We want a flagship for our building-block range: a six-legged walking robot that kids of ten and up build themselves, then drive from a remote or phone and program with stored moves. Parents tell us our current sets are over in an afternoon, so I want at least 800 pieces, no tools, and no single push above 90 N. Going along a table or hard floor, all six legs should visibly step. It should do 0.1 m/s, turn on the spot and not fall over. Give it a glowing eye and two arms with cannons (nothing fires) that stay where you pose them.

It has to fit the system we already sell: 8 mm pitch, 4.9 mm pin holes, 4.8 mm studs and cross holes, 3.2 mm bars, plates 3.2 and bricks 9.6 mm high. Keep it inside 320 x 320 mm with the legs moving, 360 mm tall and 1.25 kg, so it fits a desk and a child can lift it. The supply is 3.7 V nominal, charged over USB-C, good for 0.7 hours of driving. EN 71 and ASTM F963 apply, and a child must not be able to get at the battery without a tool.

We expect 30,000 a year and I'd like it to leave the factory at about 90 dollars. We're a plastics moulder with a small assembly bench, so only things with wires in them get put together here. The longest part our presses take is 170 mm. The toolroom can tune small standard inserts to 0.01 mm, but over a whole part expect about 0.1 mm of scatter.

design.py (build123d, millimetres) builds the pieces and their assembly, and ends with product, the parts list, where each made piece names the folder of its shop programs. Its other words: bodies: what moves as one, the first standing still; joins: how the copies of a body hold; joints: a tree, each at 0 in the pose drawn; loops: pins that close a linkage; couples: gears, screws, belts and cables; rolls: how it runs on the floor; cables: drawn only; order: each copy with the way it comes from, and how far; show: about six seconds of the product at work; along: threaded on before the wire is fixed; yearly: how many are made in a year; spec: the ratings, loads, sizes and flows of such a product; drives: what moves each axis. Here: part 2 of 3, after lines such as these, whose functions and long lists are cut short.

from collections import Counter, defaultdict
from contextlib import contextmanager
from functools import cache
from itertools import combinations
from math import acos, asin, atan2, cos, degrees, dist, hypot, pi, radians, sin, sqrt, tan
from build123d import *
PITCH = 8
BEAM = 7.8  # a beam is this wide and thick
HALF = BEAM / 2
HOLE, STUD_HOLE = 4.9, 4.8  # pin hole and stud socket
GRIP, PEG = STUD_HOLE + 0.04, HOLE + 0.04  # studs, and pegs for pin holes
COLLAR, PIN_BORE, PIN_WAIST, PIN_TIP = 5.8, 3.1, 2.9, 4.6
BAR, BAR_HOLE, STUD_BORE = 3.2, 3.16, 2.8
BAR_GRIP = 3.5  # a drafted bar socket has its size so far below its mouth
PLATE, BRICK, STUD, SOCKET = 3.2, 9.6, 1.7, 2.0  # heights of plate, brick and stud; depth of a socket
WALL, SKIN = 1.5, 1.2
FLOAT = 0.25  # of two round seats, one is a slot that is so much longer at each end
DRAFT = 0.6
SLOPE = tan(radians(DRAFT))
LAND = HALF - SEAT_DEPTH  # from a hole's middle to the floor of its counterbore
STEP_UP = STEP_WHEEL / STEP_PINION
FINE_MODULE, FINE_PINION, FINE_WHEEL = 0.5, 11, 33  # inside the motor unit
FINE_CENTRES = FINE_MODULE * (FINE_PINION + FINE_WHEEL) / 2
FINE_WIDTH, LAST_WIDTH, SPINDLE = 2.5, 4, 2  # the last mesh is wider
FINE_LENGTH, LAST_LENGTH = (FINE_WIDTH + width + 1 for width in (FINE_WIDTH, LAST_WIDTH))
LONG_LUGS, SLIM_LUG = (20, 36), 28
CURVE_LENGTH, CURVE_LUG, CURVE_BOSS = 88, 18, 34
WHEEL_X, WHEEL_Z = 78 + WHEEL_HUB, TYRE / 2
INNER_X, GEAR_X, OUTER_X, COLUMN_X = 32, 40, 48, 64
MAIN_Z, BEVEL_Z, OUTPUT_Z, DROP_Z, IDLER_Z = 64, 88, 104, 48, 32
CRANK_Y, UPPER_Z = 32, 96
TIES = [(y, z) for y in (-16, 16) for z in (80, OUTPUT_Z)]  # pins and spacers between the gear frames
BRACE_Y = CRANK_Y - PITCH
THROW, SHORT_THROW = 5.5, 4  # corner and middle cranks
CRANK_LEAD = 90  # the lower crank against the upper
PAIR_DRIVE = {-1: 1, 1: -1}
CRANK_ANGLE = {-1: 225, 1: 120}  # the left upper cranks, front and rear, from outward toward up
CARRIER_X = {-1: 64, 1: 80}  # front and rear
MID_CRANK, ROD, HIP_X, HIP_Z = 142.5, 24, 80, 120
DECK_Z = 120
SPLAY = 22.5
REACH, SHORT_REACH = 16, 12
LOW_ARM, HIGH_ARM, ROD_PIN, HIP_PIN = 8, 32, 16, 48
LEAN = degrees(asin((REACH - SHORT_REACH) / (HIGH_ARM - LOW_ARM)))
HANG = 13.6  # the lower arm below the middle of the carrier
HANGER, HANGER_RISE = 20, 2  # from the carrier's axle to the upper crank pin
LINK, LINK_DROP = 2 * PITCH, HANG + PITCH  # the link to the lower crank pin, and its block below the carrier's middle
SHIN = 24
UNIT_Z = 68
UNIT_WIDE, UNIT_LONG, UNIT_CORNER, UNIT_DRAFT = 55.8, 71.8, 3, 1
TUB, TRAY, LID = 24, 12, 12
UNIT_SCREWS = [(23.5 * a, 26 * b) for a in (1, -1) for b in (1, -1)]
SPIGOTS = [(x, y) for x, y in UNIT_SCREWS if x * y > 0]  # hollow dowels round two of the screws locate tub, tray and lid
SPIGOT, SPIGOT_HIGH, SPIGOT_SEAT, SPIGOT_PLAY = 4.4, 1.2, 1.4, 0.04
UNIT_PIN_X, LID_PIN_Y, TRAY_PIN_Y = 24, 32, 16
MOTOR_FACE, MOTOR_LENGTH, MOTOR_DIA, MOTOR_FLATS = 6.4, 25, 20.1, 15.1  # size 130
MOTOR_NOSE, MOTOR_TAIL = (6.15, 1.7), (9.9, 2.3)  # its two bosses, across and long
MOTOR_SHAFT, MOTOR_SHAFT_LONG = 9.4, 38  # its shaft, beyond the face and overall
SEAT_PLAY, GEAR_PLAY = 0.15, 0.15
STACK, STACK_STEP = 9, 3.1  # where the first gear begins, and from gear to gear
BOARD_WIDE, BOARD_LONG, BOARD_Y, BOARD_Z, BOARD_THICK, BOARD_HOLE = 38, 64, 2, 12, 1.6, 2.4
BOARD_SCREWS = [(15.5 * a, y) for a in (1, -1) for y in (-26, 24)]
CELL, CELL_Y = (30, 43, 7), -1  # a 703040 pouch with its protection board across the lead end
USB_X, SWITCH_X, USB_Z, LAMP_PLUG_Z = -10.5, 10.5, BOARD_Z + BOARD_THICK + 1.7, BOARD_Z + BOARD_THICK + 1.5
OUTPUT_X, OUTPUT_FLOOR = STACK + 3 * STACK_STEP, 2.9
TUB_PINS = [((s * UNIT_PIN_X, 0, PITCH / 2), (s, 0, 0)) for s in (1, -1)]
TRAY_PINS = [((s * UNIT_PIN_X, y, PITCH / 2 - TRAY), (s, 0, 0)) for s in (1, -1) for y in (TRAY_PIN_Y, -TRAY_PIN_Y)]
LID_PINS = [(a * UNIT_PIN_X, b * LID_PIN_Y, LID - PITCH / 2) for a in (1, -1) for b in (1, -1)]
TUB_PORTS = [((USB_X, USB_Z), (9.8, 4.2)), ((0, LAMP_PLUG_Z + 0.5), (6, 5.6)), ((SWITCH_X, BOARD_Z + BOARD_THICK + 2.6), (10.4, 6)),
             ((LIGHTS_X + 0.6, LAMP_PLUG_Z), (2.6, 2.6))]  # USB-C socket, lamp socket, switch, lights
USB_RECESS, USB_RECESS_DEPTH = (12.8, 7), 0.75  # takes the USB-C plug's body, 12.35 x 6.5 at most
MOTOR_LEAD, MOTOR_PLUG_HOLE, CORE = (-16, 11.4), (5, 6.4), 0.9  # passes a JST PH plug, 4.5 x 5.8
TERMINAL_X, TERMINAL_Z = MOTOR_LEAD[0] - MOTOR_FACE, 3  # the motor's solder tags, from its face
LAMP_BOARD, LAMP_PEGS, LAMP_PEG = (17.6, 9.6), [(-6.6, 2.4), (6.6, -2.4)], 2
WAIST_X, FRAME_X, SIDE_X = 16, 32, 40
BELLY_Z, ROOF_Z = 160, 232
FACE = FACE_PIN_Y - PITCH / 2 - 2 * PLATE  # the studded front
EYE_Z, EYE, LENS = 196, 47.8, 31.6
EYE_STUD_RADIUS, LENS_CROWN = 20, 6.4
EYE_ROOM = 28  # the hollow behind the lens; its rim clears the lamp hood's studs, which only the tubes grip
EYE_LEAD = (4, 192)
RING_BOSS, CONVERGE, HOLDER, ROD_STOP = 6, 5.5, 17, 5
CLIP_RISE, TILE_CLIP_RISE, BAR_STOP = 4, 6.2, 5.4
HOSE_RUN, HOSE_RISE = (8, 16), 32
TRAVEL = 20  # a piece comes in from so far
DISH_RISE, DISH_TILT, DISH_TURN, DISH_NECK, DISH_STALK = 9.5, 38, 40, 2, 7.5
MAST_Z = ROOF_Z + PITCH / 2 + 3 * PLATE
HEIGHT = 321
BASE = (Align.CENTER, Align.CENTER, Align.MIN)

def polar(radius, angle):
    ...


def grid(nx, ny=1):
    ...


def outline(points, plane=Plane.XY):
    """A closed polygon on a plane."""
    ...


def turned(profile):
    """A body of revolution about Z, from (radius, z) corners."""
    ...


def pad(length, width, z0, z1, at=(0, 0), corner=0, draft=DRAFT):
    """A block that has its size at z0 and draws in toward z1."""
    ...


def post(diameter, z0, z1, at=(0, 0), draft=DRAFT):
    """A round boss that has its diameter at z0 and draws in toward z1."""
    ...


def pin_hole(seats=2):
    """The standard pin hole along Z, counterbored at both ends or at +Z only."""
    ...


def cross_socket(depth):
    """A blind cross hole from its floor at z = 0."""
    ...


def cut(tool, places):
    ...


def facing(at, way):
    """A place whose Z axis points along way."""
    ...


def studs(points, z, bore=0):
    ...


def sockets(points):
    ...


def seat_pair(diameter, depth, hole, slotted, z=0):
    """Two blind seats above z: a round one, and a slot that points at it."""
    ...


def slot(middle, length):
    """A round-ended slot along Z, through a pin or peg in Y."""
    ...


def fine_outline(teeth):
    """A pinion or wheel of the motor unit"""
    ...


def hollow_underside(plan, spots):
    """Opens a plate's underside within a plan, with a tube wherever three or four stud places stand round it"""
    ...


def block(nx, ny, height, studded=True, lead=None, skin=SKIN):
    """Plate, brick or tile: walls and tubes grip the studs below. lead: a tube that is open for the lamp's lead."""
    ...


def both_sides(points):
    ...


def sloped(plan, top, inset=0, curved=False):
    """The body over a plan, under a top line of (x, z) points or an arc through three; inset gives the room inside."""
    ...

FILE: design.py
def make_knee_wedge_a():
    with BuildPart() as part:
        add(sloped([(-HALF, -HALF), (11.9, -HALF), (6, HALF), (-HALF, HALF)], [(-4, 4.9), (4, 3.7), (12, 1.2)], curved=True))
        sockets([(0, 0)])
    return part.part


def make_knee_wedge_b():
    return mirror(make_knee_wedge_a(), Plane.XZ)


def make_foot():
    """A bevelled toe cap on a tube; X runs down."""
    top = [(-9, BRICK), (0, 8.4), (10.8, 2.8)]
    with BuildPart() as part:
        add(sloped(both_sides([(-9, 7.9), (2, 7.9), (10.8, 5.5)]), top, curved=True))
        extrude(outline([(y, z) for z, y in both_sides([(0, 9), (5.5, 9), (BRICK + 0.5, 4.2)])], Plane.YZ), amount=12, both=True, mode=Mode.INTERSECT)
        add(sloped(both_sides([(-7.5, 6.2), (2, 6.2), (9, 4.3)]), [(-9, 6.6), (0, 6.2), (10.8, 2.2)], curved=True), mode=Mode.SUBTRACT)
        add(post(7.4, 7, 0))
        add(post(STUD_HOLE + 0.02, 0, 6), mode=Mode.SUBTRACT)
    return part.part


# ======== Eye and lamp

def make_eye_plate():
    spots = [polar(EYE_STUD_RADIUS, 22.5 + 45 * k) for k in range(8)]
    with BuildPart() as part:
        add(post(EYE, 0, PLATE))
        with BuildSketch(mode=Mode.PRIVATE) as room:
            Circle(EYE_ROOM / 2)
        hollow_underside(room.sketch, grid(3, 3))
        with BuildSketch():  # facets that spread the light
            with PolarLocations(19, 12):
                Circle(3.2)
        extrude(amount=1.4, mode=Mode.SUBTRACT)
        studs(spots + [(0, 0)], PLATE)
    return part.part


def make_eye_arc():
    with BuildPart() as part:
        with BuildSketch():
            Circle(EYE / 2)
            Circle(LENS / 2 + 0.3, mode=Mode.SUBTRACT)
            Rectangle(EYE, EYE, align=Align.MIN, mode=Mode.INTERSECT)
        extrude(amount=PLATE, taper=DRAFT)
        seat_pair(STUD_HOLE, SOCKET, *[polar(EYE_STUD_RADIUS, a) for a in (22.5, 67.5)])
    return part.part


def dome(diameter, rim, crown):
    """A clear dished shell on a central socket."""
    r = diameter / 2
    with BuildPart() as part:
        with BuildSketch(Plane.XZ):
            with BuildLine():
                Polyline((r - 0.05, rim), (r, 0), (r - WALL, 0), (r - WALL - 0.05, rim - 1))
                ThreePointArc((r - WALL - 0.05, rim - 1), (r / 2 + 1, rim + (crown - rim) * 0.62 - WALL), (3.6, crown - WALL))
                Polyline((3.6, crown - WALL), (3.5, 0), (STUD_HOLE / 2 + 0.01, 0), (STUD_HOLE / 2 - 0.05, crown - SKIN), (0, crown - SKIN), (0, crown), (3, crown))
                ThreePointArc((3, crown), (r / 2 + 1.5, rim + (crown - rim) * 0.62), (r - 0.05, rim))
            make_face()
        revolve(axis=Axis.Z)
    return part.part


def make_eye_lens():
    with BuildPart() as part:
        add(dome(LENS, PLATE, LENS_CROWN))
        studs([(0, 0)], LENS_CROWN)
    return part.part


def make_eye_boss():
    with BuildPart() as part:
        add(turned([(0, 0), (7.9, 0), (7.8, 1.2), (5.5, 2.5), (2.8, PLATE), (2.4, 4.4), (1.3, 4.4), (1.2, PLATE), (0, PLATE)]))
        sockets([(0, 0)])
    return part.part


def make_lamp_base():
    """A plate with a spigot for the hood and pegs for the board. The lead is potted in its open tube, which takes any pull"""
    length, width = 3 * PITCH - 0.2 - 2 * WALL, 2 * PITCH - 0.2 - 2 * WALL
    with BuildPart() as part:
        add(block(3, 2, PLATE, False, (EYE_LEAD[0], 0)))
        add(pad(length - 0.15, width - 0.15, PLATE, PLATE + 2))
        add(pad(length - 2.4, width - 2.4, PLATE + 2, PLATE), mode=Mode.SUBTRACT)
        with Locations(*[(x, y, PLATE) for x, y in LAMP_PEGS]):
            Cylinder(LAMP_PEG / 2 - 0.08, 2.4, align=BASE)
    return part.part


def make_lamp_hood():
    length, width = 3 * PITCH - 0.2, 2 * PITCH - 0.2
    with BuildPart() as part:
        add(pad(length, width, 0, BRICK))
        add(pad(length - 2 * WALL, width - 2 * WALL, 0, BRICK - WALL), mode=Mode.SUBTRACT)
        for x, y in LAMP_PEGS:  # posts that hold the board down
            add(post(2.4, BRICK - 1, BOARD_THICK + 0.25, (x, -y)))
        studs(grid(3, 2), BRICK)
    return part.part


def circuit_board(length, width, holes, diameter):
    with BuildPart() as part:
        with BuildSketch():
            Rectangle(length, width)
            with Locations(*holes):
                Circle(diameter / 2, mode=Mode.SUBTRACT)
        extrude(amount=BOARD_THICK)
    return part.part


def make_lamp_board():
    return circuit_board(*LAMP_BOARD, LAMP_PEGS, LAMP_PEG)


# ======== Bars, clips and ornaments

def bar(length, rings=()):
    with BuildPart() as part:
        r = BAR / 2
        add(turned([(0, 0), (r - 0.3, 0), (r, 0.3), (r, length - 0.3), (r - 0.3, length), (0, length)]))
        for z, height in rings:
            with Locations((0, 0, z)):
                Cylinder(2.3, height, align=BASE)
    return part.part


def bar_socket_radius(depth):
    """A drafted bar socket's radius, so far below its mouth."""
    return BAR_HOLE / 2 + (BAR_GRIP - depth) * SLOPE


def make_bar_3():
    return bar(3 * PITCH)


def make_bar_6():
    return bar(6 * PITCH, [(BAR_STOP, 3)])


def make_aerial():
    spigot, r = STUD_BORE / 2 + 0.02, BAR / 2
    return turned([(0, 0), (spigot - 0.2, 0), (spigot, 0.2), (spigot, 3), (r, 3), (r, 8), (2.3, 8), (2.3, 11), (r, 11), (r, 49.7), (r - 0.3, 50), (0, 50)])


def make_cannon_rod():
    return bar(53, [(ROD_STOP, 1.2), (ROD_STOP + 2.6, 1.2)])


def make_muzzle_tip():
    return bar(PITCH)


def make_muzzle():
    with BuildPart() as part:
        add(turned([(0, 0), (HALF, 0), (HALF - 0.1, 3), (2.6, 12), (2.5, 15), (BAR_HOLE / 2 + 0.03, 15), (BAR_HOLE / 2 - 0.08, 6), (0, 6)]))
        with Locations(facing((0, 0, PITCH / 2), (0, 0, -1))):
            add(cross_socket(PITCH / 2), mode=Mode.SUBTRACT)
    return part.part


def peg(length):
    """A split peg below z = 0."""
    with BuildPart() as part:
        add(turned([(0, 0), (PEG / 2, 0), (PEG / 2, 0.4 - length), (PEG / 2 - 0.3, -length), (0, -length)]))
        add(slot(-length, 2 * length - 2), mode=Mode.SUBTRACT)
    return part.part


def holder_bore():
    floor = 4
    return turned([(0, floor), *[(bar_socket_radius(HOLDER - z), z) for z in (floor, HOLDER)], (0, HOLDER)])


def make_rod_holder():
    """The socket lies along Z; the peg and collar are set off by the rods' angle."""
    with BuildPart() as part:
        add(turned([(0, 0.6), (3, 0.6), (3, 6), (2.7, HOLDER), (0, HOLDER)]))
        add(holder_bore(), mode=Mode.SUBTRACT)
        with Locations(Rot(0, CONVERGE, 0)):
            add(peg(RING_BOSS))
            add(turned([(0, 0), (3.1, 0), (3.6, 0.4), (3.6, 1.4), (2.5, 2), (0, 2)]))
        with Locations((0, 0, 9)):  # a window that lets the socket spring
            Box(1.6, PITCH, 4, mode=Mode.SUBTRACT)
    return part.part


def clip_jaws(rise):
    """Two jaws round a bar that lies along Y."""
    with BuildPart() as jaws:
        with BuildSketch(Plane.XZ):
            with Locations((0, rise)):
                Circle(3)
            with Locations((0, rise - 2.4)):
                Rectangle(4, 2.4)
            with Locations((0, rise)):
                Circle(BAR_HOLE / 2, mode=Mode.SUBTRACT)
                Rectangle(2.2, 4, align=(Align.CENTER, Align.MIN), mode=Mode.SUBTRACT)
        extrude(amount=2.5, both=True)
    return jaws.part


def make_peg_clip():
    with BuildPart() as part:
        add(peg(7))
        with Locations((0, 0, -1)):
            Cylinder(COLLAR / 2, 1.8, align=BASE)
        add(clip_jaws(CLIP_RISE))
    return part.part


def make_clip_tile():
    with BuildPart() as part:
        add(turned([(0, 0), (HALF, 0), (HALF, 2.6), (0, 3.6)]))
        add(clip_jaws(TILE_CLIP_RISE))
        sockets([(0, 0)])
    return part.part


def make_gun():
    """A ring that grips a bar along Z by the waist of its bore, and a stepped barrel along X."""
    ring = 3.8
    with BuildPart() as part:
        Cylinder(2.9, ring)
        with Locations(Rot(0, 90, 0)):
            add(turned([(0, 2), (1.5, 2), (1.5, 5), (2.2, 6), (2.2, 14), (1.6, 15), (1.6, 17), (2, 17.5), (2, 20), (1.3, 21), (1.3, 25), (0, 25)]))
        add([post(BAR_HOLE, 0, s * ring / 2, draft=-DRAFT) for s in (1, -1)], mode=Mode.SUBTRACT)
    return part.part


def make_mast():
    top = HEIGHT - MAST_Z - 1.5
    with BuildPart() as part:
        add(turned([(0, 0), (3.4, 0), (3.4, 3.4), (1.8, 4), (1.8, 13.5), (1.1, 14), (0.9, top), (0, top)]))
        with Locations((0, 0, top)):
            Sphere(1.5)
        sockets([(0, 0)])
    return part.part


def make_dish():
    """A bowl that opens toward +Z, with a bar socket behind and a stud on its stalk."""
    bore = [(bar_socket_radius(z), z) for z in (0, DISH_STALK - 2)]
    with BuildPart() as part:
        with BuildSketch(Plane.XZ):
            with BuildLine():
                Polyline((3, 1.6), (2.8, 0), *bore, (0, DISH_STALK - 2), (0, DISH_STALK), (2.6, DISH_STALK), (2.8, 3))
                ThreePointArc((2.8, 3), (9, 4.1), (14.6, 6.6))
                Polyline((14.6, 6.6), (15.9, 6.6), (15.8, 5.6))
                ThreePointArc((15.8, 5.6), (9.5, 2.8), (3, 1.6))
            make_face()
        revolve(axis=Axis.Z)
        studs([(0, 0)], DISH_STALK)
    return part.part


def make_dish_mount():
    """A socket, a post, and a bar that rises toward +X."""
    with BuildPart() as part:
        add(turned([(0, 0), (HALF, 0), (HALF, 2.6), (2, 3.6), (1.8, DISH_RISE), (0, DISH_RISE)]))
        with Locations(Pos(0, 0, DISH_RISE) * Rot(0, 90 - DISH_TILT, 0)):
            Sphere(DISH_NECK)
            add(bar(DISH_NECK + 4))
        sockets([(0, 0)])
    return part.part


def make_ribbed_hose():
    """Moulded in its fitted S-bend, in the XY plane"""
    run = hypot(*HOSE_RUN)
    with BuildLine() as route:
        first = TangentArc((0, 0), (run / 2, HOSE_RISE / 2), tangent=(0, 1))
        TangentArc(first @ 1, (run, HOSE_RISE), tangent=first % 1)
    path = route.wire()
    with BuildPart() as part:
        with BuildSketch(Plane.XZ):
            Circle(2.9)
        sweep(path=path)
        for k in range(15):
            with Locations(facing(path @ (u := (k + 0.5) / 15), path % u)):
                add(turned([(0, -0.7), (2.8, -0.7), (3.7, -0.4), (3.7, 0.4), (2.8, 0.7), (0, 0.7)]))
        with Locations(facing((0, 0, 0), (0, 1, 0)), facing((run, HOSE_RISE, 0), (0, -1, 0))):
            add(turned([(0, 0), (PEG / 2, 0), (PEG / 2, -6.5), (2, -7), (0, -7)]))
    return part.part


# ======== The motor unit

def case_shell(rim, floor):
    """An open box from its rim to its floor."""
    inside = floor + (WALL if floor < rim else -WALL)
    with BuildPart() as shell:
        add(pad(UNIT_WIDE, UNIT_LONG, rim, floor, corner=UNIT_CORNER, draft=UNIT_DRAFT))
        add(pad(UNIT_WIDE - 2 * WALL, UNIT_LONG - 2 * WALL, rim, inside, corner=UNIT_CORNER - WALL, draft=UNIT_DRAFT), mode=Mode.SUBTRACT)
    return shell.part


def along_x(diameter, x0, x1, y):
    return Pos(x0, y, 0) * Rot(0, 90, 0) * turned([(0, 0), (diameter / 2, 0), (diameter / 2, x1 - x0), (0, x1 - x0)])


def motor_section(play=0):
    with BuildSketch(Plane.YZ) as section:
        Circle(MOTOR_DIA / 2 + play)
        Rectangle(MOTOR_FLATS + 2 * play, 2 * MOTOR_DIA, mode=Mode.INTERSECT)
    return section.sketch


def gearbox_half(depth):
    """The tray or lid, split at z = 0 through all shafts, with its bearing walls."""
    root, motor_y, back = depth * (1 - 0.8 / abs(depth)), 2 * FINE_CENTRES, MOTOR_FACE - MOTOR_LENGTH
    outer = STACK + 2 * STACK_STEP + LAST_LENGTH + 0.2
    wall = lambda x0, x1, y0, y1: pad(x1 - x0, y1 - y0, root, 0, ((x0 + x1) / 2, (y0 + y1) / 2))
    with BuildPart() as train:
        add(wall(MOTOR_FACE + SEAT_PLAY, MOTOR_FACE + 1.8, 13, UNIT_LONG / 2 - 1))
        add(wall(back - MOTOR_TAIL[1] - SEAT_PLAY, back - SEAT_PLAY, TRAY_PIN_Y + 3.2, 29))
        add(wall(-8, -6.2, 12.5, UNIT_LONG / 2 - 1))
        add(wall(4.8, STACK - 0.05, 8, 14))
        add(wall(3.4, 6.6, -4, 4))  # its blind seat keeps the output pin in its gear
        add(wall(STACK + STACK_STEP - 1.8, STACK + STACK_STEP - 0.05, -4, 1.9))
        add(wall(outer - 0.1, outer + 1.7, -14, 14))
    with BuildPart() as part:
        add(case_shell(0, depth))
        with PolarLocations(0, 2):
            add(train.part)
        for at in UNIT_SCREWS:
            add(post(SPIGOT + 2 + 2 * FLOAT, root, 0, at) if at in SPIGOTS else pad(7, 4.4, root, 0, at))
        with PolarLocations(0, 2):
            for tool in (along_x(MOTOR_NOSE[0] + SEAT_PLAY, MOTOR_FACE, STACK, motor_y), along_x(MOTOR_TAIL[0] + SEAT_PLAY, back - MOTOR_TAIL[1] - SEAT_PLAY, back, motor_y),
                         along_x(SPINDLE + 1, MOTOR_FACE + MOTOR_SHAFT - MOTOR_SHAFT_LONG - 0.6, back, motor_y),
                         along_x(SPINDLE + 0.05, 6.1, 26.5, FINE_CENTRES), along_x(SPINDLE + GEAR_PLAY, 4.8, 13, 0), along_x(7.6, outer - 1, UNIT_WIDE / 2, 0)):
                add(tool, mode=Mode.SUBTRACT)
        with BuildPart(mode=Mode.PRIVATE) as cradle:
            extrude(motor_section(SEAT_PLAY), amount=2, both=True)
        cut(cradle.part, [(-7 * s, motor_y * s) for s in (1, -1)])
    return part.part


def spigots(z):
    """They stand on the joint face at z."""
    add([Pos(*at, z) * turned([(0, 0), (SPIGOT / 2, 0), (SPIGOT / 2, SPIGOT_HIGH - 0.3), (SPIGOT / 2 - 0.2, SPIGOT_HIGH), (0, SPIGOT_HIGH)]) for at in SPIGOTS])


def spigot_seats(z):
    seat_pair(SPIGOT + SPIGOT_PLAY, SPIGOT_SEAT, *SPIGOTS, z)

def make_case_tray():
    with BuildPart() as part:
        add(gearbox_half(-TRAY))
        spigots(0)
        spigot_seats(-TRAY)
        for (x, y, z), (s, _, _) in TRAY_PINS:
            add(pad(6.2, BEAM, 0.8 - TRAY, z + HALF, (x + s * 0.1, y)))
        cut(pin_hole(1), [facing(at, way) for at, way in TRAY_PINS])
        for at in UNIT_SCREWS:
            add(post(2.7, SPIGOT_HIGH, -TRAY, at), mode=Mode.SUBTRACT)
        for s in (1, -1):
            add(pad(*MOTOR_PLUG_HOLE, -TRAY, WALL - TRAY, (s * MOTOR_LEAD[0], s * MOTOR_LEAD[1]), corner=0.4), mode=Mode.SUBTRACT)
    return part.part


def make_case_lid():
    with BuildPart() as part:
        add(gearbox_half(LID))
        for x, y, z in LID_PINS:
            add(post(7.2, LID - 0.8, z - LAND, (x, y)))
        cut(pin_hole(1), LID_PINS)
        spigot_seats(0)
        for at in UNIT_SCREWS:
            add(post(1.8, 0, LID - 2, at), mode=Mode.SUBTRACT)
    return part.part


def port_tools(reach):
    """The windows in the tub's rear wall, carried on so far outside it."""
    with BuildPart() as tools:
        with BuildSketch(Plane.XZ.offset(-UNIT_LONG / 2 - reach)):
            for at, size in TUB_PORTS:
                with Locations(at):
                    RectangleRounded(*size, 1.2)
        extrude(amount=reach + 2 * WALL)
        with BuildSketch(Plane.XZ.offset(-UNIT_LONG / 2 - reach)), Locations((USB_X, USB_Z)):
            RectangleRounded(*USB_RECESS, 1.2)
        extrude(amount=reach + USB_RECESS_DEPTH)
    return tools.part


def make_case_tub():
    with BuildPart() as part:
        add(case_shell(TUB, 0))
        spigots(TUB)
        for at in UNIT_SCREWS:  # deep wells for the case screws
            add(post(7.6, 0.8, TUB, at))
            add(post(5.2, 0, TUB - 2, at), mode=Mode.SUBTRACT)
            add(post(2.6, TUB + SPIGOT_HIGH, TUB - 2, at), mode=Mode.SUBTRACT)
        for at in BOARD_SCREWS:
            add(post(4.8, 0.8, BOARD_Z, at))
            add(post(1.8, BOARD_Z, BOARD_Z - 8, at), mode=Mode.SUBTRACT)
        for (x, y, z), (s, _, _) in TUB_PINS:
            add(pad(6.2, BEAM, 0.8, z + HALF, (x + s * 0.1, y)))
        cut(pin_hole(1), [facing(at, way) for at, way in TUB_PINS])
        for s in (1, -1):  # fences round the cell, open where its lead leaves
            add(pad(1.2, 20, 0.8, 6, (s * (CELL[0] / 2 + 1.1), CELL_Y)))
            add([pad(6, 1.2, 0.8, 6, (x, CELL_Y + s * (CELL[1] / 2 + 1.1))) for x in (-PITCH, PITCH)])
        add(port_tools(WALL), mode=Mode.SUBTRACT)
    return part.part


def make_motor_pinion():
    with BuildPart() as part:
        extrude(fine_outline(FINE_PINION), amount=4)
        Cylinder(SPINDLE / 2 - 0.03, 10, mode=Mode.SUBTRACT)
    return part.part


def cluster(length):
    with BuildPart() as part:
        extrude(fine_outline(FINE_WHEEL), amount=FINE_WIDTH)
        extrude(fine_outline(FINE_PINION), amount=length)
        Cylinder((SPINDLE + GEAR_PLAY) / 2, 2 * length, mode=Mode.SUBTRACT)
    return part.part


def make_cluster_gear():
    return cluster(FINE_LENGTH)


def make_last_cluster_gear():
    return cluster(LAST_LENGTH)


def make_output_gear():
    end = UNIT_WIDE / 2 - OUTPUT_X
    with BuildPart() as part:
        extrude(fine_outline(FINE_WHEEL), amount=LAST_WIDTH)
        with BuildSketch(Plane.XY.offset(FINE_WIDTH)):  # coring between hub and rim
            Circle(6.3)
        extrude(amount=LAST_WIDTH, mode=Mode.SUBTRACT)
        Cylinder(4.6, LAST_WIDTH + 0.4, align=BASE)
        add(post(7.4, LAST_WIDTH, end))
        with Locations((0, 0, OUTPUT_FLOOR)):
            add(cross_socket(end), mode=Mode.SUBTRACT)
        Cylinder(SPINDLE / 2 - 0.02, 2 * end, mode=Mode.SUBTRACT)
    return part.part


def make_main_board():
    return circuit_board(BOARD_WIDE, BOARD_LONG, [(x, y - BOARD_Y) for x, y in BOARD_SCREWS], BOARD_HOLE)


# ---- Bought parts

def make_motor_can():
    with BuildPart() as part:
        extrude(motor_section(), amount=-MOTOR_LENGTH)
        add([along_x(MOTOR_NOSE[0], 0, MOTOR_NOSE[1], 0), along_x(MOTOR_TAIL[0], -MOTOR_LENGTH - MOTOR_TAIL[1], -MOTOR_LENGTH, 0)])
        with Locations(*[(TERMINAL_X, -MOTOR_FLATS / 2, z) for z in (TERMINAL_Z, -TERMINAL_Z)]):
            Box(1.6, 3, 0.3)
        add(along_x(SPINDLE + 0.06, -MOTOR_SHAFT_LONG, MOTOR_SHAFT, 0), mode=Mode.SUBTRACT)
        add(along_x(13, 1.9 - MOTOR_LENGTH, -1.9, 0), mode=Mode.SUBTRACT)
    return part.part


def make_motor_rotor():
    with BuildPart() as part:
        add([along_x(SPINDLE, MOTOR_SHAFT - MOTOR_SHAFT_LONG, MOTOR_SHAFT, 0), along_x(12.4, 2 - MOTOR_LENGTH, -2, 0)])
    return part.part


def make_cell():
    with BuildPart() as part:
        Box(*CELL, align=BASE)
        fillet(part.edges().filter_by(Axis.Y), 2)
    return part.part


def dowel(length):
    return turned([(0, 0), (0.8, 0), (SPINDLE / 2, 0.2), (SPINDLE / 2, length - 0.2), (0.8, length), (0, length)])


def make_lay_pin():
    return dowel(20)


def make_output_pin():
    return dowel(16)


def tapping_screw(length):
    return turned([(0, -length), (0.2, -length), (1.1, 1.8 - length), (1.1, 0), (2.1, 0), (2.1, 1.1), (1.4, 1.8), (0, 1.8)])


def make_case_screw():
    return tapping_screw(22)


def make_board_screw():
    return tapping_screw(6.5)


# ======== The building steps

OUT, BACK, UP = Vector(1, 0, 0), Vector(0, 1, 0), Vector(0, 0, 1)  # OUT is +x on the left side, -x on the right
IN, FRONT, DOWN = -OUT, -BACK, -UP
SIDES = {1: "left", -1: "right"}
ENDS = {-1: "front", 1: "rear"}

# The motor gives 0.74 mN m at 9,700 rpm, and 2 mN m at the driver's limit of 1.25 A. Four greased meshes in the unit gear it down 81 to 1,
# and each passes 90%. Five dry ones outside it gear it down 1.8 to 1 to the wheel, and pass 29% with their plain bearings.
GEARING, PASSED = (FINE_WHEEL / FINE_PINION) ** 4 * 3 / STEP_UP, 0.9**4 * 0.29
WHEEL_DRIVE = {"rated": round(0.74e-3 * GEARING * PASSED, 3), "peak": round(2e-3 * GEARING * PASSED, 3), "speed": round(9700 * 6 / GEARING)}


class Kit:
    """Records where each copy goes, what it grips, which body it moves with, and the way it comes in."""

    def __init__(self):
        self.places, self.bodies = defaultdict(list), defaultdict(list, chassis=[])
        self.joins, self.groups, self.steps = [], [], []
        self.joints, self.couples, self.loops, self.drives = [], [], [], []
        self.frame, self.side, self.body = Location(), 1, "chassis"

    @contextmanager
    def within(self, **state):
        """Builds in another frame, on the other side, or on another body."""
        before = {key: getattr(self, key) for key in state}
        vars(self).update(state)
        yield
        vars(self).update(before)

    @contextmanager
    def group(self, name, *path):
        """What is built aside first, and then comes in along the path."""
        with self.within(steps=(steps := [])):
            yield
        name = f"{name} {len(self.groups) + 1}"
        self.groups.append({"group": name, "steps": steps})
        self.step(["@" + name], path)

    def point(self, at):
        x, y, z = Vector(at)
        return (self.frame * Pos(self.side * x, y, z)).position

    def way(self, along):
        return self.point(along) - self.frame.position

    def step(self, copies, path):
        moves = [[round(v, 4) for v in self.way(move)] for move in path]
        route = {"path": moves} if len(moves) > 1 else {"from": moves[0], "travel": round(Vector(moves[0]).length, 1)}
        self.steps.append({"put": copies, **(route if self.steps else {})})

    def place(self, piece, at, x, z, on=(), body=None, join="press"):
        self.places[piece].append(Location(Plane(self.point(at), self.way(x), self.way(z))))
        copy = f"{piece}-{len(self.places[piece])}"
        self.bodies[body or self.body].append(copy)
        self.joins += [[copy, other, join] for other in ([on] if isinstance(on, str) else on)]
        return copy

    def put(self, piece, at, x, z, on=(), path=None, **more):
        """One copy, its X and Z axes given; unless a path says otherwise it comes in along its Z axis."""
        copy = self.place(piece, at, x, z, on, **more)
        self.step([copy], path or [TRAVEL * z])
        return copy

    def pins(self, piece, host, holes, way, path=None, **more):
        """Pins into the host's holes, their collars on the face that looks along way."""
        across = BACK if way.X or way.Z else OUT
        copies = [self.place(piece, Vector(at) + way * PITCH / 2, across, way, host, **more) for at in holes]
        self.step(copies, path or [TRAVEL * way])
        return copies

    def hand(self, x, y, z):
        """Which of a mirrored pair has its axes so."""
        return "A" if self.way(z).cross(self.way(x)).dot(self.way(y)) > 0 else "B"

    def hinge(self, body, on, at, axis, **more):
        self.joints.append({"name": body, "type": "hinge", "on": on, "moves": body, "at": self.point(at), "axis": axis, **more})

    def mesh(self, follows, drive, ratio, *gears):
        self.couples.append({"follows": follows, "drive": drive, "ratio": ratio, "between": gears})


kit = Kit()


def dial(angle):
    """A direction about an x axis, from +y toward +z."""
    return Vector(0, *polar(1, angle))


def crank_way(s, end, lower):
    """The way that a corner crank points, as drawn."""
    outward, up = polar(1, CRANK_ANGLE[end] + 180 * (s < 0) + CRANK_LEAD * lower)
    return Vector(0, end * outward, up)


def build_unit():
    """The motor unit: cell, board, two motors and their gear trains. Returns its case and what ends each train."""
    split_z, outputs = UNIT_Z + TUB + TRAY, {}
    tub = kit.put("Case tub dark", (0, 0, UNIT_Z), OUT, UP)
    kit.put("Cell", (0, CELL_Y, UNIT_Z + WALL), OUT, UP, tub, [40 * UP], join="glue")  # on double-sided tape
    kit.put("Main board", (0, BOARD_Y, UNIT_Z + BOARD_Z), OUT, UP, path=[2.1 * FRONT, 30 * UP])
    for x, y in BOARD_SCREWS:
        kit.put("Board screw", (x, y, UNIT_Z + BOARD_Z + BOARD_THICK), OUT, UP, path=[30 * UP])
    tray = kit.put("Case tray dark", (0, 0, split_z), OUT, UP)
    for s, name in SIDES.items():
        with kit.within(frame=Pos(0, 0, split_z) * Rot(0, 0, 90 - 90 * s)):
            bodies = [f"{name} motor", *[f"{name} cluster {k}" for k in (1, 2, 3)], f"{name} output"]
            shaft_y = [2 * FINE_CENTRES, FINE_CENTRES, 0, FINE_CENTRES, 0]
            gear = lambda k, piece, x, on=(), way=OUT: kit.put(piece, (x, shaft_y[k], 0), BACK, OUT, on, [TRAVEL * way], body=bodies[k])
            with kit.group("lay shaft", 30 * UP):
                kit.put("Lay pin", (6.3, FINE_CENTRES, 0), BACK, OUT)
                first = gear(1, "Cluster gear natural", STACK)
                last = gear(3, "Last cluster gear natural", STACK + 2 * STACK_STEP)
            with kit.group("output shaft", 30 * UP):
                spindle = kit.put("Output pin", (5, 0, 0), BACK, OUT, body=bodies[4])
                second = gear(2, "Cluster gear natural", STACK + STACK_STEP)
                output = gear(4, "Output gear natural", OUTPUT_X, spindle)
            with kit.group("motor", 30 * UP):
                can = kit.place("Motor can", (MOTOR_FACE, shaft_y[0], 0), OUT, UP)
                rotor = kit.place("Motor rotor", (MOTOR_FACE, shaft_y[0], 0), OUT, UP, body=bodies[0])
                kit.step([can, rotor], [TRAVEL * UP])
                gears = [gear(0, "Motor pinion natural", STACK - 0.5, rotor), first, second, last, output]
            for body, y in zip(bodies, shaft_y):
                kit.hinge(body, "chassis", (STACK + FINE_LENGTH, y, 0), OUT)
            for k in range(4):
                kit.mesh(bodies[k], bodies[k + 1], -FINE_WHEEL / FINE_PINION, gears[k], gears[k + 1])
            outputs[s] = output, can, rotor
    lid = kit.put("Case lid dark", (0, 0, split_z), OUT, UP)
    for x, y in UNIT_SCREWS:
        kit.put("Case screw", (x, y, UNIT_Z + TUB - 2), OUT, DOWN, path=[55 * DOWN])
    return tub, tray, lid, outputs


def build_inner_frame(tub, tray, held):
    """The frame on the unit's side, with the hanger of the drop shaft; held: the pins in the braces."""
    held = held + kit.pins("Pin black", tray, [(UNIT_PIN_X, y, UPPER_Z) for y in (TRAY_PIN_Y, -TRAY_PIN_Y)], OUT) + kit.pins("Pin black", tub, [(UNIT_PIN_X, 0, UNIT_Z + PITCH / 2)], OUT)
    with kit.group("inner frame", 60 * OUT):
        inner = kit.put("Gear frame black", (INNER_X, 0, (MAIN_Z + UPPER_Z) / 2), kit.side * BACK, OUT, held)
        kit.put("Tee beam black", (INNER_X - PITCH, 0, MAIN_Z), DOWN, IN, kit.pins("Pin black", inner, [(INNER_X, y, MAIN_Z) for y in (-8, 8)], IN))
    return inner


def build_cross_members(inner):
    """The braces and the two leg shafts, from the left frame across to the right. Returns the braces' free pins, and the shafts."""
    free_pins, axles = [], {}
    for end in ENDS:
        at = (0, end * BRACE_Y, MAIN_Z)
        brace = kit.put("Brace black", at, OUT, UP, kit.pins("Pin black", inner, [(INNER_X, *at[1:])], IN, [10 * IN, 30 * end * BACK]), [10 * IN, 30 * end * BACK])
        free_pins += kit.pins("Pin black", brace, [(-UNIT_PIN_X, *at[1:])], IN)
    for end, title in ENDS.items():
        body, way = f"{title} leg shaft", crank_way(1, end, True)
        with kit.group("leg shaft", 70 * IN, 30 * end * BACK), kit.within(body=body):
            axles[end] = kit.put("Axle 15 black" if end < 0 else "Axle 19 black", (0, end * CRANK_Y, MAIN_Z), way, OUT)
            for x in (-16, 0, 16):  # they stiffen it against twisting
                kit.put("Sleeve black", (x, end * CRANK_Y, MAIN_Z), way, OUT, axles[end], [110 * OUT])
        kit.hinge(body, "chassis", (INNER_X, end * CRANK_Y, MAIN_Z), OUT)
    return free_pins, axles


def build_side(inner, leg_shafts, output, can, rotor):
    """Gear trains, outer frame and wheel column of one side. Returns the tyre, and the corner cranks' axles."""
    s, name = kit.side, SIDES[kit.side]
    middle = (MAIN_Z + UPPER_Z) / 2
    crank_axles = {}

    def on_shaft(body, y, z, way):
        return lambda piece, x, on=(), path=None: kit.put(piece, (x, y, z), way, OUT, on, path or [50 * OUT], body=body)

    def shaft(title, y, z, way):
        """A shaft's body, and what puts pieces on it."""
        body = f"{name} {title}"
        kit.hinge(body, "chassis", (COLUMN_X if z < MAIN_Z else OUTER_X, y, z), OUT)
        return body, on_shaft(body, y, z, way)

    ties = kit.pins("Long pin blue", inner, [(INNER_X, *at) for at in TIES], OUT, [30 * OUT])
    for at, pin_ in zip(TIES, ties):
        kit.put("Spacer black", (GEAR_X, *at), BACK, OUT, pin_)
    drop_body, on_drop = shaft("drop shaft", 0, DROP_Z, dial(15))
    drop_axle = on_drop("Axle 8 black", 44)
    on_drop("Bush black", INNER_X - 2 * PITCH, drop_axle, [10 * IN, TRAVEL * DOWN])
    on_drop("Bush black", INNER_X, drop_axle)

    # the gears between the frames, each on an axle that stands in the inner frame
    out_body = f"{name} output"
    on_output = on_shaft(out_body, 0, OUTPUT_Z, BACK)
    motor_gear = on_output("Gear 8 black", GEAR_X, on_output("Axle 4 black", OUTPUT_X + OUTPUT_FLOOR + 2 * PITCH, output))
    bevel_body, on_bevel = shaft("bevel shaft", 0, BEVEL_Z, dial(MID_CRANK + 15))
    bevel_axle = on_bevel("Axle 4 black", 44)
    bevel_gear = on_bevel("Gear 24 grey", GEAR_X, bevel_axle)
    main_body, on_main = shaft("main shaft", 0, MAIN_Z, dial(0))
    main_axle = on_main("Axle 4 black", 44)
    main_gear = on_main("Gear 24 grey", GEAR_X, main_axle)
    kit.mesh(bevel_body, main_body, -1, bevel_gear, main_gear)
    kit.mesh(out_body, bevel_body, -3, motor_gear, bevel_gear)
    for end, title in ENDS.items():
        y, lower_body = end * CRANK_Y, f"{title} leg shaft"
        lower_gear = on_shaft(lower_body, y, MAIN_Z, crank_way(s, end, True))("Gear 24 grey", GEAR_X, leg_shafts[end])
        if PAIR_DRIVE[end] == s:
            idler_body, on_idler = shaft(f"{title} idler", y / 2, MAIN_Z, dial(22.5))
            idler = on_idler("Gear 8 black", GEAR_X, on_idler("Axle 3 grey", GEAR_X))
            kit.mesh(idler_body, main_body, -3, idler, main_gear)
            kit.mesh(lower_body, idler_body, -1 / 3, lower_gear, idler)
        riser_body, on_riser = shaft(f"{title} riser", y, middle, dial(22.5))
        riser = on_riser("Gear 8 black", GEAR_X, on_riser("Axle 3 grey", GEAR_X))
        upper_body, on_upper = shaft(f"{title} upper crank", y, UPPER_Z, crank_way(s, end, False))
        upper_axle = on_upper("Axle 4 black", 44) if end < 0 else on_upper("Axle 6 black", 52)
        kit.mesh(riser_body, lower_body, -3, riser, lower_gear)
        kit.mesh(upper_body, riser_body, -1 / 3, on_upper("Gear 24 grey", GEAR_X, upper_axle), riser)
        crank_axles[end] = leg_shafts[end], upper_axle
    outer = kit.put("Gear frame black", (OUTER_X, 0, middle), s * BACK, OUT, ties, [40 * OUT])
    on_bevel("Half bush grey", OUTER_X + 5.9, bevel_axle)
    bevel = on_bevel("Bevel 12 tan", 56, bevel_axle)
    on_drop("Bush black", OUTER_X, drop_axle)
    step_down = on_drop("Gear 12 black", 56, drop_axle)
    step_up = on_main("Gear 20 natural", 56, main_axle)

    # the wheel column and its post
    held = kit.pins("Long pin blue", outer, [(OUTER_X, PITCH, z) for z in (middle, UPPER_Z)], OUT)
    for z, pin_ in zip((middle, UPPER_Z), held):
        kit.put("Spacer black", (OUTER_X + PITCH, PITCH, z), BACK, OUT, pin_)
    with kit.group("column", 30 * OUT):
        post_ = kit.put("Cross beam 9 black", (COLUMN_X, PITCH, BEVEL_Z), UP, BACK, held)
        held = kit.pins("Pin black", post_, [(COLUMN_X, PITCH, z) for z in (56, 72)], FRONT)
        kit.put("Cross beam 9 black", (COLUMN_X, 0, DROP_Z), UP, OUT, held, [TRAVEL * FRONT])
        held = kit.pins("Pin blue", post_, [(COLUMN_X, PITCH, z) for z in (HIP_Z - 16, HIP_Z)], FRONT)
        kit.put("Bent beam 3x5 black", (COLUMN_X, 0, HIP_Z), DOWN, s * FRONT, held, [TRAVEL * FRONT])  # the hip, and the middle crank's second bearing
    drop_gear = on_drop("Gear 24 grey", 72, drop_axle)
    idler_body, on_idler = shaft("drop idler", 0, IDLER_Z, dial(22.5))
    idler = on_idler("Gear 8 black", 72, on_idler("Axle pin tan", 68))
    wheel_body, on_wheel = shaft("wheel", 0, WHEEL_Z, dial(0))
    wheel_axle = on_wheel("Wheel pin tan", 68)
    wheel_gear = on_wheel("Gear 24 grey", 72, wheel_axle)
    with kit.group("wheel", TRAVEL * OUT):
        tyre = on_wheel("Tyre black", WHEEL_X, on_wheel("Wheel white", WHEEL_X, wheel_axle))
    kit.mesh(idler_body, wheel_body, -3, idler, wheel_gear)
    kit.mesh(drop_body, idler_body, -1 / 3, drop_gear, idler)
    kit.mesh(main_body, drop_body, -1 / STEP_UP, step_up, step_down)
    kit.drives.append({"joint": wheel_body, "by": [can, rotor], **WHEEL_DRIVE})

    # the middle leg's crank, through the hip's bent beam and the post
    mid_body, throw = f"{name} middle crank", Vector(cos(radians(MID_CRANK)), 0, sin(radians(MID_CRANK)))
    on_mid = lambda piece, y, z_way, on, path: kit.put(piece, (COLUMN_X, y, BEVEL_Z), throw, z_way, on, path, body=mid_body)
    with kit.group("middle crank", 40 * FRONT):
        crank = on_mid("Crankshaft blue", -PITCH, FRONT, (), None)
        mate = on_mid("Bevel 12 tan", -PITCH, BACK, crank, [40 * BACK])
    on_mid("Bush black", 2 * PITCH - 0.1, BACK, crank, [9 * BACK, TRAVEL * OUT])
    kit.hinge(mid_body, "chassis", (COLUMN_X, PITCH / 2, BEVEL_Z), BACK)
    kit.mesh(mid_body, bevel_body, -s, mate, bevel)
    return tyre, crank_axles


def fairing_on(kind, colour, at, across, along, outward, on, path):
    return kit.put(f"{kind} fairing {kit.hand(across, along, outward)} {colour}", at, across, outward, on, path)


def build_armour(pins, corner):
    """One side of a leg: its beam, two long fairings and, at the corners, a slim one."""
    with kit.group("armour", 30 * OUT):
        side_beam = kit.put("Cross beam 7 white", (16, 0, -24), UP, OUT, pins[:3])
        held = kit.pins("Pin black", side_beam, [(16, 0, -4 - y) for y in LONG_LUGS], FRONT)
        lower = fairing_on("Long", "white", (16, -8, -4), FRONT, DOWN, OUT, held + pins[3:4], [TRAVEL * FRONT])
        held = kit.pins("Long pin blue", lower, [(16, -8, -8)], UP)
        kit.put("Spacer dark", (16, -8, 0), OUT, UP, held)
        upper = fairing_on("Long", "white", (16, -8, 4), FRONT, UP, OUT, held + pins[4:], [TRAVEL * UP])
        if corner:
            held = kit.pins("Pin black", upper, [(16, -8, 4 + LONG_LUGS[1])], BACK)
            with kit.group("slim fairing", TRAVEL * BACK):
                slim = fairing_on("Slim", "black", (16, 0, 12), BACK, UP, OUT, held, None)
                kit.put("Beam 2 white", (16, 4, 8), BACK, DOWN, kit.pins("Pin black", slim, [(16, 0, 16)], DOWN))
    return lower, upper


def build_leg(corner, carrier=None):
    """A leg in its own frame: -Y outward, Z up from the black band. Returns its rails."""
    rail = lambda x, on: kit.put("Leg rail white" if corner else "Short leg rail black", (x, 0, -8 * corner), UP, OUT, on, [30 * OUT])
    first = rail(-8, ())
    knee_mounts = [24, 48 if corner else 40]
    heights = [-40, -24, -8, *knee_mounts] + [LOW_ARM, HIGH_ARM] * corner
    through = dict(zip(heights, kit.pins("Long pin blue", first, [(-8, 0, z) for z in heights], OUT)))
    mounts = [kit.put("Stud beam 1 white", (0, 0, z), UP, FRONT, through[z], [30 * OUT]) for z in knee_mounts]
    heel = kit.put("Stud beam 3 black", (0, 0, -32), UP, FRONT, [through[-40], through[-24]], [30 * OUT])
    kit.put("Spacer white", (0, 0, -8), UP, OUT, through[-8], [30 * OUT])
    if corner:
        carrier(through[LOW_ARM], through[HIGH_ARM])
        through[-64] = kit.put("Axle 3 black", (0, 0, -64), UP, OUT, first, [30 * OUT])
        kit.put("Glide ball black", (0, 0, -64), UP, OUT, through[-64])
    second = rail(8, list(through.values()))

    # foot
    sole = kit.put("Plate 1x4 black", (0, -4, -44), DOWN, FRONT, heel)
    ankle = kit.put("Ankle plate black", (0, -4 - PLATE, -56), DOWN, FRONT, sole)
    kit.put("Foot white", (0, -4 - 2 * PLATE, -56), DOWN, FRONT, ankle)

    # knee
    brick = kit.put("Brick 1x4 white", (0, -4, 36), UP, FRONT, mounts)
    knee, face = kit.put("Knee plate white", (0, -4 - BRICK, 36), UP, FRONT, brick), -4 - BRICK - PLATE
    kit.put("Leg strip clear", (0, face, 36), UP, FRONT, knee)
    for s in SIDES:
        with kit.within(side=s):
            kit.put("Round plate gold", (8, face, 32), UP, FRONT, knee)
            kit.put(f"Knee wedge {kit.hand(UP, OUT, FRONT)} black", (8, face, 40), UP, FRONT, knee)

    # armour from one side, then the band and shin, then armour from the other
    side_pins = lambda host: kit.pins("Pin black", host, [(8, 0, -16)], OUT) + kit.pins("Pin blue" if corner else "Pin black", host, [(8, 0, -32), (8, 0, -48)], OUT)
    with kit.within(side=-1):
        lower, upper = build_armour(side_pins(first), corner)
    shin_pin = kit.pins("Long pin black", lower, [(-8, -SHIN, -16)], OUT)
    kit.put("Beam 4 white", (0, -SHIN, -28), UP, OUT, shin_pin, [30 * OUT])
    knee_pin = kit.pins("Long pin blue", upper, [(-8, -SHIN, 16)], OUT)
    with kit.group("band", 30 * OUT):
        band = kit.put("Beam 3 black", (-8, -16, 0), FRONT, OUT)
        held = kit.pins("Long pin blue", band, [(-8, -SHIN, 0)], OUT)
        front = kit.put("Stud beam 3 white", (0, -SHIN, 8), UP, FRONT, held + knee_pin, [TRAVEL * OUT])
        kit.put("Beam 3 black", (8, -16, 0), FRONT, OUT, held)
    build_armour(side_pins(second) + shin_pin + knee_pin, corner)
    kit.put("Grille tile black", (0, -SHIN - 4, 12), UP, FRONT, front)
    kit.put("Handle silver", (0, -SHIN - 4, 0), DOWN, FRONT, front)
    return first, second


def build_corner_leg(s, end, crank_axles):
    """The leg's upright axle hangs on the upper crank pin, and a link from the lower one swings it.
    The foot keeps within 2.4 of the floor for half a turn, and lifts 19 in the other half."""
    name, crank_x = f"{SIDES[s]} {ENDS[end]}", CARRIER_X[end] - PITCH
    shafts, cranks, crank_pins = (f"{ENDS[end]} leg shaft", f"{name} upper crank"), [], []
    for body, axle_, z in zip(shafts, crank_axles, (MAIN_Z, UPPER_Z)):
        way = crank_way(s, end, z == MAIN_Z)
        with kit.within(side=s, body=body):
            for x in range(OUTER_X + PITCH, crank_x, PITCH):
                kit.put("Bush black", (x, end * CRANK_Y, z), way, OUT, axle_, [30 * OUT])
            cranks.append(kit.put("Crank grey", (crank_x, end * CRANK_Y, z), way, OUT, axle_))
        crank_pins.append(Vector(s * CARRIER_X[end], end * CRANK_Y, z) + THROW * way)
    low, high = crank_pins

    # the triangle of the two crank pins and the link's eye gives the leg's swing
    across, down, span = HANGER - PITCH, HANGER_RISE + LINK_DROP, (high - low).length
    arm = hypot(across, down)
    swing = atan2(end * (low.Y - high.Y), high.Z - low.Z) + acos((arm**2 + span**2 - LINK**2) / (2 * arm * span)) - atan2(across, down)
    hanging = Pos(high) * Rot(end * degrees(swing), 0, 0) * Pos(0, end * HANGER, -HANGER_RISE)
    splayed = hanging * Rot(0, 0, s * (SPLAY if end < 0 else 180 - SPLAY))
    leg_frame = splayed * Pos(0, -REACH, -HANG) * Rot(-LEAN, 0, 0) * Pos(0, 0, -LOW_ARM)
    eye = (hanging * Pos(0, -end * PITCH, -LINK_DROP)).position

    def carrier(low_pin, high_pin):
        with kit.group("carrier", 30 * OUT), kit.within(frame=splayed):
            axle_ = kit.put("Axle 7 black", (0, 0, -14), FRONT, UP)
            kit.put("Cross block black", (0, 0, -HANG), FRONT, UP, [axle_, low_pin], [40 * UP])
            with kit.within(frame=hanging, side=s):
                kit.put("Skew block black", (0, 0, HANGER_RISE), -end * BACK, -s * end * UP, axle_, [30 * UP])
                link_block = kit.put("Link block black", (0, 0, -LINK_DROP), -end * BACK, s * end * UP, axle_, [30 * DOWN])
                kit.pins("Smooth pin grey", link_block, [(PITCH, -end * PITCH, -LINK_DROP)], IN, join="snap")
            kit.put("Sleeve black", (0, 0, -LINK_DROP - 1.5 * PITCH), FRONT, UP, axle_, [30 * DOWN])  # takes the link's pull along the axle
            kit.put("Short cross block black", (0, 0, (HIGH_ARM - LOW_ARM) * cos(radians(LEAN)) - HANG), FRONT, UP, [axle_, high_pin])

    kit.put("Beam 3 black", (low + eye) / 2, eye - low, s * OUT, body=f"{name} link")
    with kit.group(f"{name} leg", 60 * s * OUT), kit.within(frame=leg_frame, body=f"{name} leg"):
        build_leg(True, carrier)
    for body, crank, at in zip(shafts, cranks, crank_pins):
        kit.put("Half bush grey", at + 6 * s * OUT, crank_way(s, end, at is low), s * OUT, crank, [6 * s * OUT, TRAVEL * (DOWN if at is low else UP)], body=body)
    kit.hinge(f"{name} leg", shafts[1], high, OUT)
    kit.hinge(f"{name} link", shafts[0], low, OUT)
    kit.loops.append({"between": [f"{name} link", f"{name} leg"], "at": eye, "axis": OUT})


def build_middle_leg(s):
    """The leg swings outward from the hip, pushed by a rod from the middle crank."""
    name, arm = f"{SIDES[s]} middle", HIP_PIN - ROD_PIN
    dx, dz = polar(SHORT_THROW, MID_CRANK)
    crank_pin = Vector(COLUMN_X + dx, -16, BEVEL_Z + dz)
    span = hypot(HIP_X - crank_pin.X, HIP_Z - crank_pin.Z)
    lean = acos((arm**2 + span**2 - ROD**2) / (2 * arm * span)) - atan2(HIP_X - crank_pin.X, HIP_Z - crank_pin.Z)
    leg_pin = Vector(HIP_X + arm * sin(lean), -16, HIP_Z - arm * cos(lean))
    leg_frame = Pos(s * HIP_X, 0, HIP_Z) * Rot(0, 0, 90 * s) * Rot(-degrees(lean), 0, 0) * Pos(0, 0, -HIP_PIN)
    with kit.group(f"{name} leg", 60 * s * OUT), kit.within(frame=leg_frame, body=f"{name} leg"):
        rails = build_leg(False)
        kit.pins("Smooth pin grey", rails[s < 0], [(-8 * s, 0, ROD_PIN)], s * IN, join="snap")
    with kit.within(side=s):
        kit.put("Through pin grey", (HIP_X, 0, HIP_Z), OUT, FRONT, rails[s > 0], [40 * FRONT], body=f"{name} leg", join="snap")  # latches behind the rear rail
        kit.put("Beam 4 white", (crank_pin + leg_pin) / 2, leg_pin - crank_pin, FRONT, path=[9 * FRONT], body=f"{name} rod")
        kit.hinge(f"{name} leg", "chassis", (HIP_X, 0, HIP_Z), BACK)
        kit.hinge(f"{name} rod", f"{name} crank", crank_pin, BACK)
        kit.loops.append({"between": [f"{name} rod", f"{name} leg"], "at": kit.point(leg_pin), "axis": BACK})


def build_waist(lid):
    """The waist and the nose, on the unit's lid. Returns the pins and hoses that carry the torso."""
    deck, back_pins, carried = [], [], []
    for s in SIDES:
        with kit.within(side=s):
            deck += kit.pins("Pin blue", lid, [(UNIT_PIN_X, y, DECK_Z - PITCH) for y in (-LID_PIN_Y, LID_PIN_Y)], UP)
    with kit.group("waist", 90 * UP):
        hanger = kit.put("Bent beam 3x5 black", (0, -64, DECK_Z), DOWN, OUT)
        lower = [kit.put("Beam 3 white", (0, -56, z), FRONT, OUT, path=[TRAVEL * DOWN]) for z in (80, 72)]
        cover = kit.put("Nose cover silver", (0, -72, 72), OUT, FRONT)
        toe = kit.put("Spacer white", (0, -80, 72), UP, OUT, path=[TRAVEL * FRONT])
        cross = lambda colour, host, holes: kit.pins(f"Long pin {colour}", host, [(8, y, z) for y, z in holes], IN, [30 * OUT])
        beam_pins = cross("blue", hanger, [(-64, DECK_Z), (-48, DECK_Z)])
        foot_pins = cross("blue", hanger, [(-64, 112)]) + cross("black", hanger, [(-64, 96)]) + cross("black", lower[1], [(-64, 72)]) + cross("black", cover, [(-72, 72)]) + cross("black", toe, [(-80, 72)])
        stay_pins = cross("black", lower[0], [(-56, 80)]) + cross("black", lower[1], [(-56, 72)])
        for s in SIDES:
            with kit.within(side=s):
                sill = kit.put("Beam 9 black", (8, -32, DECK_Z), BACK, OUT, beam_pins)
                kit.put("Bent beam 3x6 white", (8, -64, 72), UP, s * OUT, foot_pins, [TRAVEL * OUT])
                stay = kit.put("Beam 4 white", (8, -56, 84), UP, OUT, stay_pins)
                fairing_on("Nose", "silver", (24, -40, 108), FRONT, DOWN, OUT, kit.pins("Pin blue", stay, [(8, -56, 96)], OUT), [TRAVEL * OUT])
                held = kit.pins("Long pin blue", sill, [(8, y, DECK_Z) for y in (-24, -8)], OUT)
                with kit.group("waist wall", 30 * OUT):
                    wall = kit.put("Panel 5x7 dark", (WAIST_X, -16, 136), s * BACK, OUT, held)
                    stile = kit.put("Cross beam 5 black", (8, 8, 136), UP, IN, kit.pins("Pin black", wall, [(WAIST_X, 8, z) for z in (136, 152)], IN))
                    back_pins += kit.pins("Pin black", stile, [(8, 8, z) for z in (128, 144)], BACK)
                rail = kit.put("Cross beam 9 black", (UNIT_PIN_X, 0, DECK_Z), BACK, UP, held + deck[1 - s : 3 - s], [30 * OUT])
                plate = kit.put("Plate 1x2 black", (12, -52, DECK_Z), BACK, OUT, kit.pins("Half pin grey", sill, [(8, -56, DECK_Z)], OUT))
                kit.put("Grille tile gold", (12 + PLATE, -56, 116), UP, OUT, plate)
                kit.put("Handle black", (12 + PLATE, -48, DECK_Z), DOWN, OUT, plate)
                kit.put("Tile 1x2 grey", (20, -40, 116), UP, OUT, kit.pins("Half pin grey", wall, [(WAIST_X, -40, DECK_Z)], OUT))
                kit.put("Handle dark", (20, -24, 128), FRONT, OUT, kit.pins("Half pin grey", wall, [(WAIST_X, -24, 128)], OUT))
                held = kit.pins("Half pin grey", wall, [(WAIST_X, -40, 152), (WAIST_X, -24, 152), (WAIST_X, -40, 136)], OUT)
                flank = kit.put(f"Flank plate {SIDES[s]} white", (20, -40, 152), BACK, OUT, held)
                kit.put("Grille tile grey", (20 + PLATE, -32, 144), UP, OUT, flank)
                kit.put("Round plate silver", (20 + PLATE, -8, 152), UP, OUT, flank)
                plate = kit.put("Plate 2x3 grey", (20 + PLATE, -44, 148), UP, OUT, flank)
                kit.put("Fan tile silver", (20 + 2 * PLATE, -44, 152), UP, OUT, plate)
                kit.put("Tile 1x2 grey", (20 + 2 * PLATE, -44, 140), BACK, OUT, plate)
                run = Vector(*HOSE_RUN).normalized()
                carried.append(kit.put("Ribbed hose dark", (UNIT_PIN_X, -16, DECK_Z + 4), run, s * run.cross(UP), rail, [40 * UP]))
                carried += kit.pins("Pin black", wall, [(WAIST_X, y, BELLY_Z - PITCH) for y in (-32, -16, 0)], UP)
        kit.put("Panel 3x5 dark", (0, 16, 136), OUT, BACK, back_pins)
    return carried

def build_face(upper_mounts, lower_mounts):
    """The studded front: brow, eye and chest."""
    def on_face(piece, x, z, layer, on, along=OUT, **more):
        return kit.put(piece, (x, FACE - layer, z), along, FRONT, on, **more)

    backing = on_face("Plate 3x9 white", 0, 216, -2 * PLATE, upper_mounts)
    brow = on_face("Plate 3x5 white", 0, 216, -PLATE, backing)
    lower_backing = on_face("Plate 4x9 black", 0, 184, -2 * PLATE, lower_mounts)
    cheek = on_face("Plate 2x9 black", 0, EYE_LEAD[1], -PLATE, lower_backing)
    chest = on_face("Chest plate white", 0, 156, -PLATE, lower_backing, UP)
    on_face("Tile 2x3 white", 0, 160, 0, chest)
    on_face("Jewel clear", 0, 148, 0, chest)
    on_face("Handle black", 0, 132, BRICK, on_face("Round brick black", 0, 132, 0, chest), DOWN)
    on_face("Slope 1x2 white", 0, 220, PLATE, on_face("Plate 1x2 white", 0, 220, 0, brow, UP), UP)
    for z in (156, 164):
        on_face("Grille tile white", 20, z, 0, chest)
        on_face("Tile 1x2 white", -20, z, 0, chest)
    for s in SIDES:
        with kit.within(side=s):
            quadrant = OUT if s > 0 else UP
            corner = on_face("Corner plate white", 20, 204, -PLATE, backing, quadrant)
            on_face("Fan tile silver", 28, 220, 0, corner)
            on_face("Tile 1x2 grey", 40, 212, 0, corner, UP)
            on_face("Jewel clear", 32, 208, 0, corner)
            for x, z in ((24, 232), (40, 224), (48, 208)):
                on_face("Quarter tile white", x, z, 0, corner, quadrant)
            on_face("Ladder slope dark", 8, 220, PLATE, on_face("Plate 1x2 white", 8, 220, 0, brow, UP), UP)
            slope_ = on_face("Slope 1x2 white", 16, 220, PLATE, on_face("Plate 1x2 white", 16, 220, 0, brow, UP), UP)
            on_face("Nozzle dark", 16, 216, PLATE + BRICK, slope_)
            stalk = on_face("Round plate black", 24, 208, BRICK, on_face("Round brick white", 24, 208, 0, corner))
            on_face("Grille slope black", 24, 208, BRICK + PLATE, stalk, Vector(cos(radians(15)), 0, sin(radians(15))))
            on_face("Nozzle gold", 8, 148, 0, chest)
            on_face("Handle black", 8, 140, PLATE, on_face("Round plate black", 8, 140, 0, chest), DOWN)
            on_face("Grille tile grey", 16, 144, 0, chest, UP)
            foot, head = Vector(16, FACE, 132), Vector(32, FACE, 172)
            strut = (head - foot).normalized()
            with kit.group("strut", TRAVEL * FRONT):
                bar_ = kit.put("Bar 6 dark", foot - 2.8 * strut + TILE_CLIP_RISE * FRONT, FRONT, strut)
                for colour, at, way in (("white", foot, -strut), ("silver", head, strut)):
                    kit.put(f"Clip tile {colour}", at, strut.cross(FRONT), FRONT, [bar_, chest], [TRAVEL * way])
            on_face("Slope 1x2 white", 28, 180, PLATE, on_face("Plate 1x2 white", 28, 180, 0, chest))
            stalk = on_face("Round plate black", 16, 172, PLATE, on_face("Round plate black", 16, 172, 0, chest))
            on_face("Grille slope black", 16, 172, 2 * PLATE, stalk, Vector(cos(radians(12)), 0, -sin(radians(12))))
            on_face("Tall slope white", 28, EYE_LEAD[1], 0, cheek)

    # the lamp brick and the eye
    brick = on_face("Brick 2x3 white", 0, EYE_LEAD[1], 0, cheek)
    with kit.group("lamp", TRAVEL * FRONT):
        base = on_face("Lamp base white", 0, EYE_LEAD[1], BRICK, brick)
        on_face("Lamp board", 0, EYE_LEAD[1], BRICK + PLATE, ())
        hood = on_face("Lamp hood clear", 0, EYE_LEAD[1], BRICK + PLATE, base, join="glue")
    layer = 2 * BRICK + PLATE
    eye = on_face("Eye plate clear", 0, EYE_Z, layer, hood)
    for along in (UP, DOWN):
        on_face("Eye arc silver", 0, EYE_Z, layer + PLATE, eye, along)
    on_face("Eye boss clear", 0, EYE_Z, layer + PLATE + LENS_CROWN, on_face("Eye lens clear", 0, EYE_Z, layer + PLATE, eye))


def build_roof(held):
    """Roof, curved sides and tail fairings, with rails, antennas and dish."""
    top = ROOF_Z + PITCH / 2
    with kit.group("roof", 30 * UP):
        roof = kit.put("Roof panel white", (0, -4, ROOF_Z), BACK, UP, held)
        kit.put("Tile 1x6 dark", (0, 4, top), BACK, UP, kit.pins("Half pin grey", roof, [(0, y, ROOF_Z) for y in (-8, 24)], UP))
        for s in SIDES:
            with kit.within(side=s):
                pins = kit.pins("Pin black", roof, [(16, y - 2, ROOF_Z) for y in (-CURVE_LUG, CURVE_LUG)], OUT)
                curve = kit.put("Curved panel white", (24, -2, ROOF_Z), OUT, UP, pins, [TRAVEL * OUT])
                fairing_on("Short", "white", (24, 42, ROOF_Z), OUT, BACK, UP, kit.pins("Pin black", curve, [(24, 38, ROOF_Z)], BACK), [TRAVEL * BACK])
                kit.put("Beam 2 white", (28, -50, ROOF_Z), OUT, FRONT, kit.pins("Pin black", curve, [(24, -42, ROOF_Z)], FRONT))
                with kit.group("rail", TRAVEL * UP):
                    bar_ = kit.put("Bar 6 dark", (16, -42.5, top + CLIP_RISE), UP, BACK)
                    for y, way in ((-40, FRONT), (-8, BACK)):
                        kit.put("Peg clip black", (16, y, top), OUT, UP, [bar_, roof], [TRAVEL * way])
        base = kit.put("Rounded plate white", (-16, 28, top), BACK, UP, kit.pins("Half pin grey", roof, [(-16, y, ROOF_Z) for y in (24, 32)], UP))
        kit.put("Aerial white", (-16, 24, top + SOCKET), BACK, UP, base)
        for k in (1, 2):
            base = kit.put("Round plate black", (-16, 32, top + k * PLATE), BACK, UP, base)
        kit.put("Mast gold", (-16, 32, MAST_Z), BACK, UP, base)
        base = kit.put("Rounded plate white", (16, 36, top), BACK, UP, kit.pins("Half pin grey", roof, [(16, y, ROOF_Z) for y in (32, 40)], UP))
        toward = Vector(*polar(1, DISH_TURN - 90))
        look = toward * cos(radians(DISH_TILT)) + UP * sin(radians(DISH_TILT))
        mount = kit.put("Dish mount white", (16, 40, top + PLATE), toward, UP, base)
        seat = Vector(16, 40, top + PLATE + DISH_RISE) + DISH_NECK * look
        dish = kit.put("Dish silver", seat, toward.cross(UP), look, mount)
        kit.put("Jewel clear", seat + DISH_STALK * look, toward.cross(UP), look, dish)
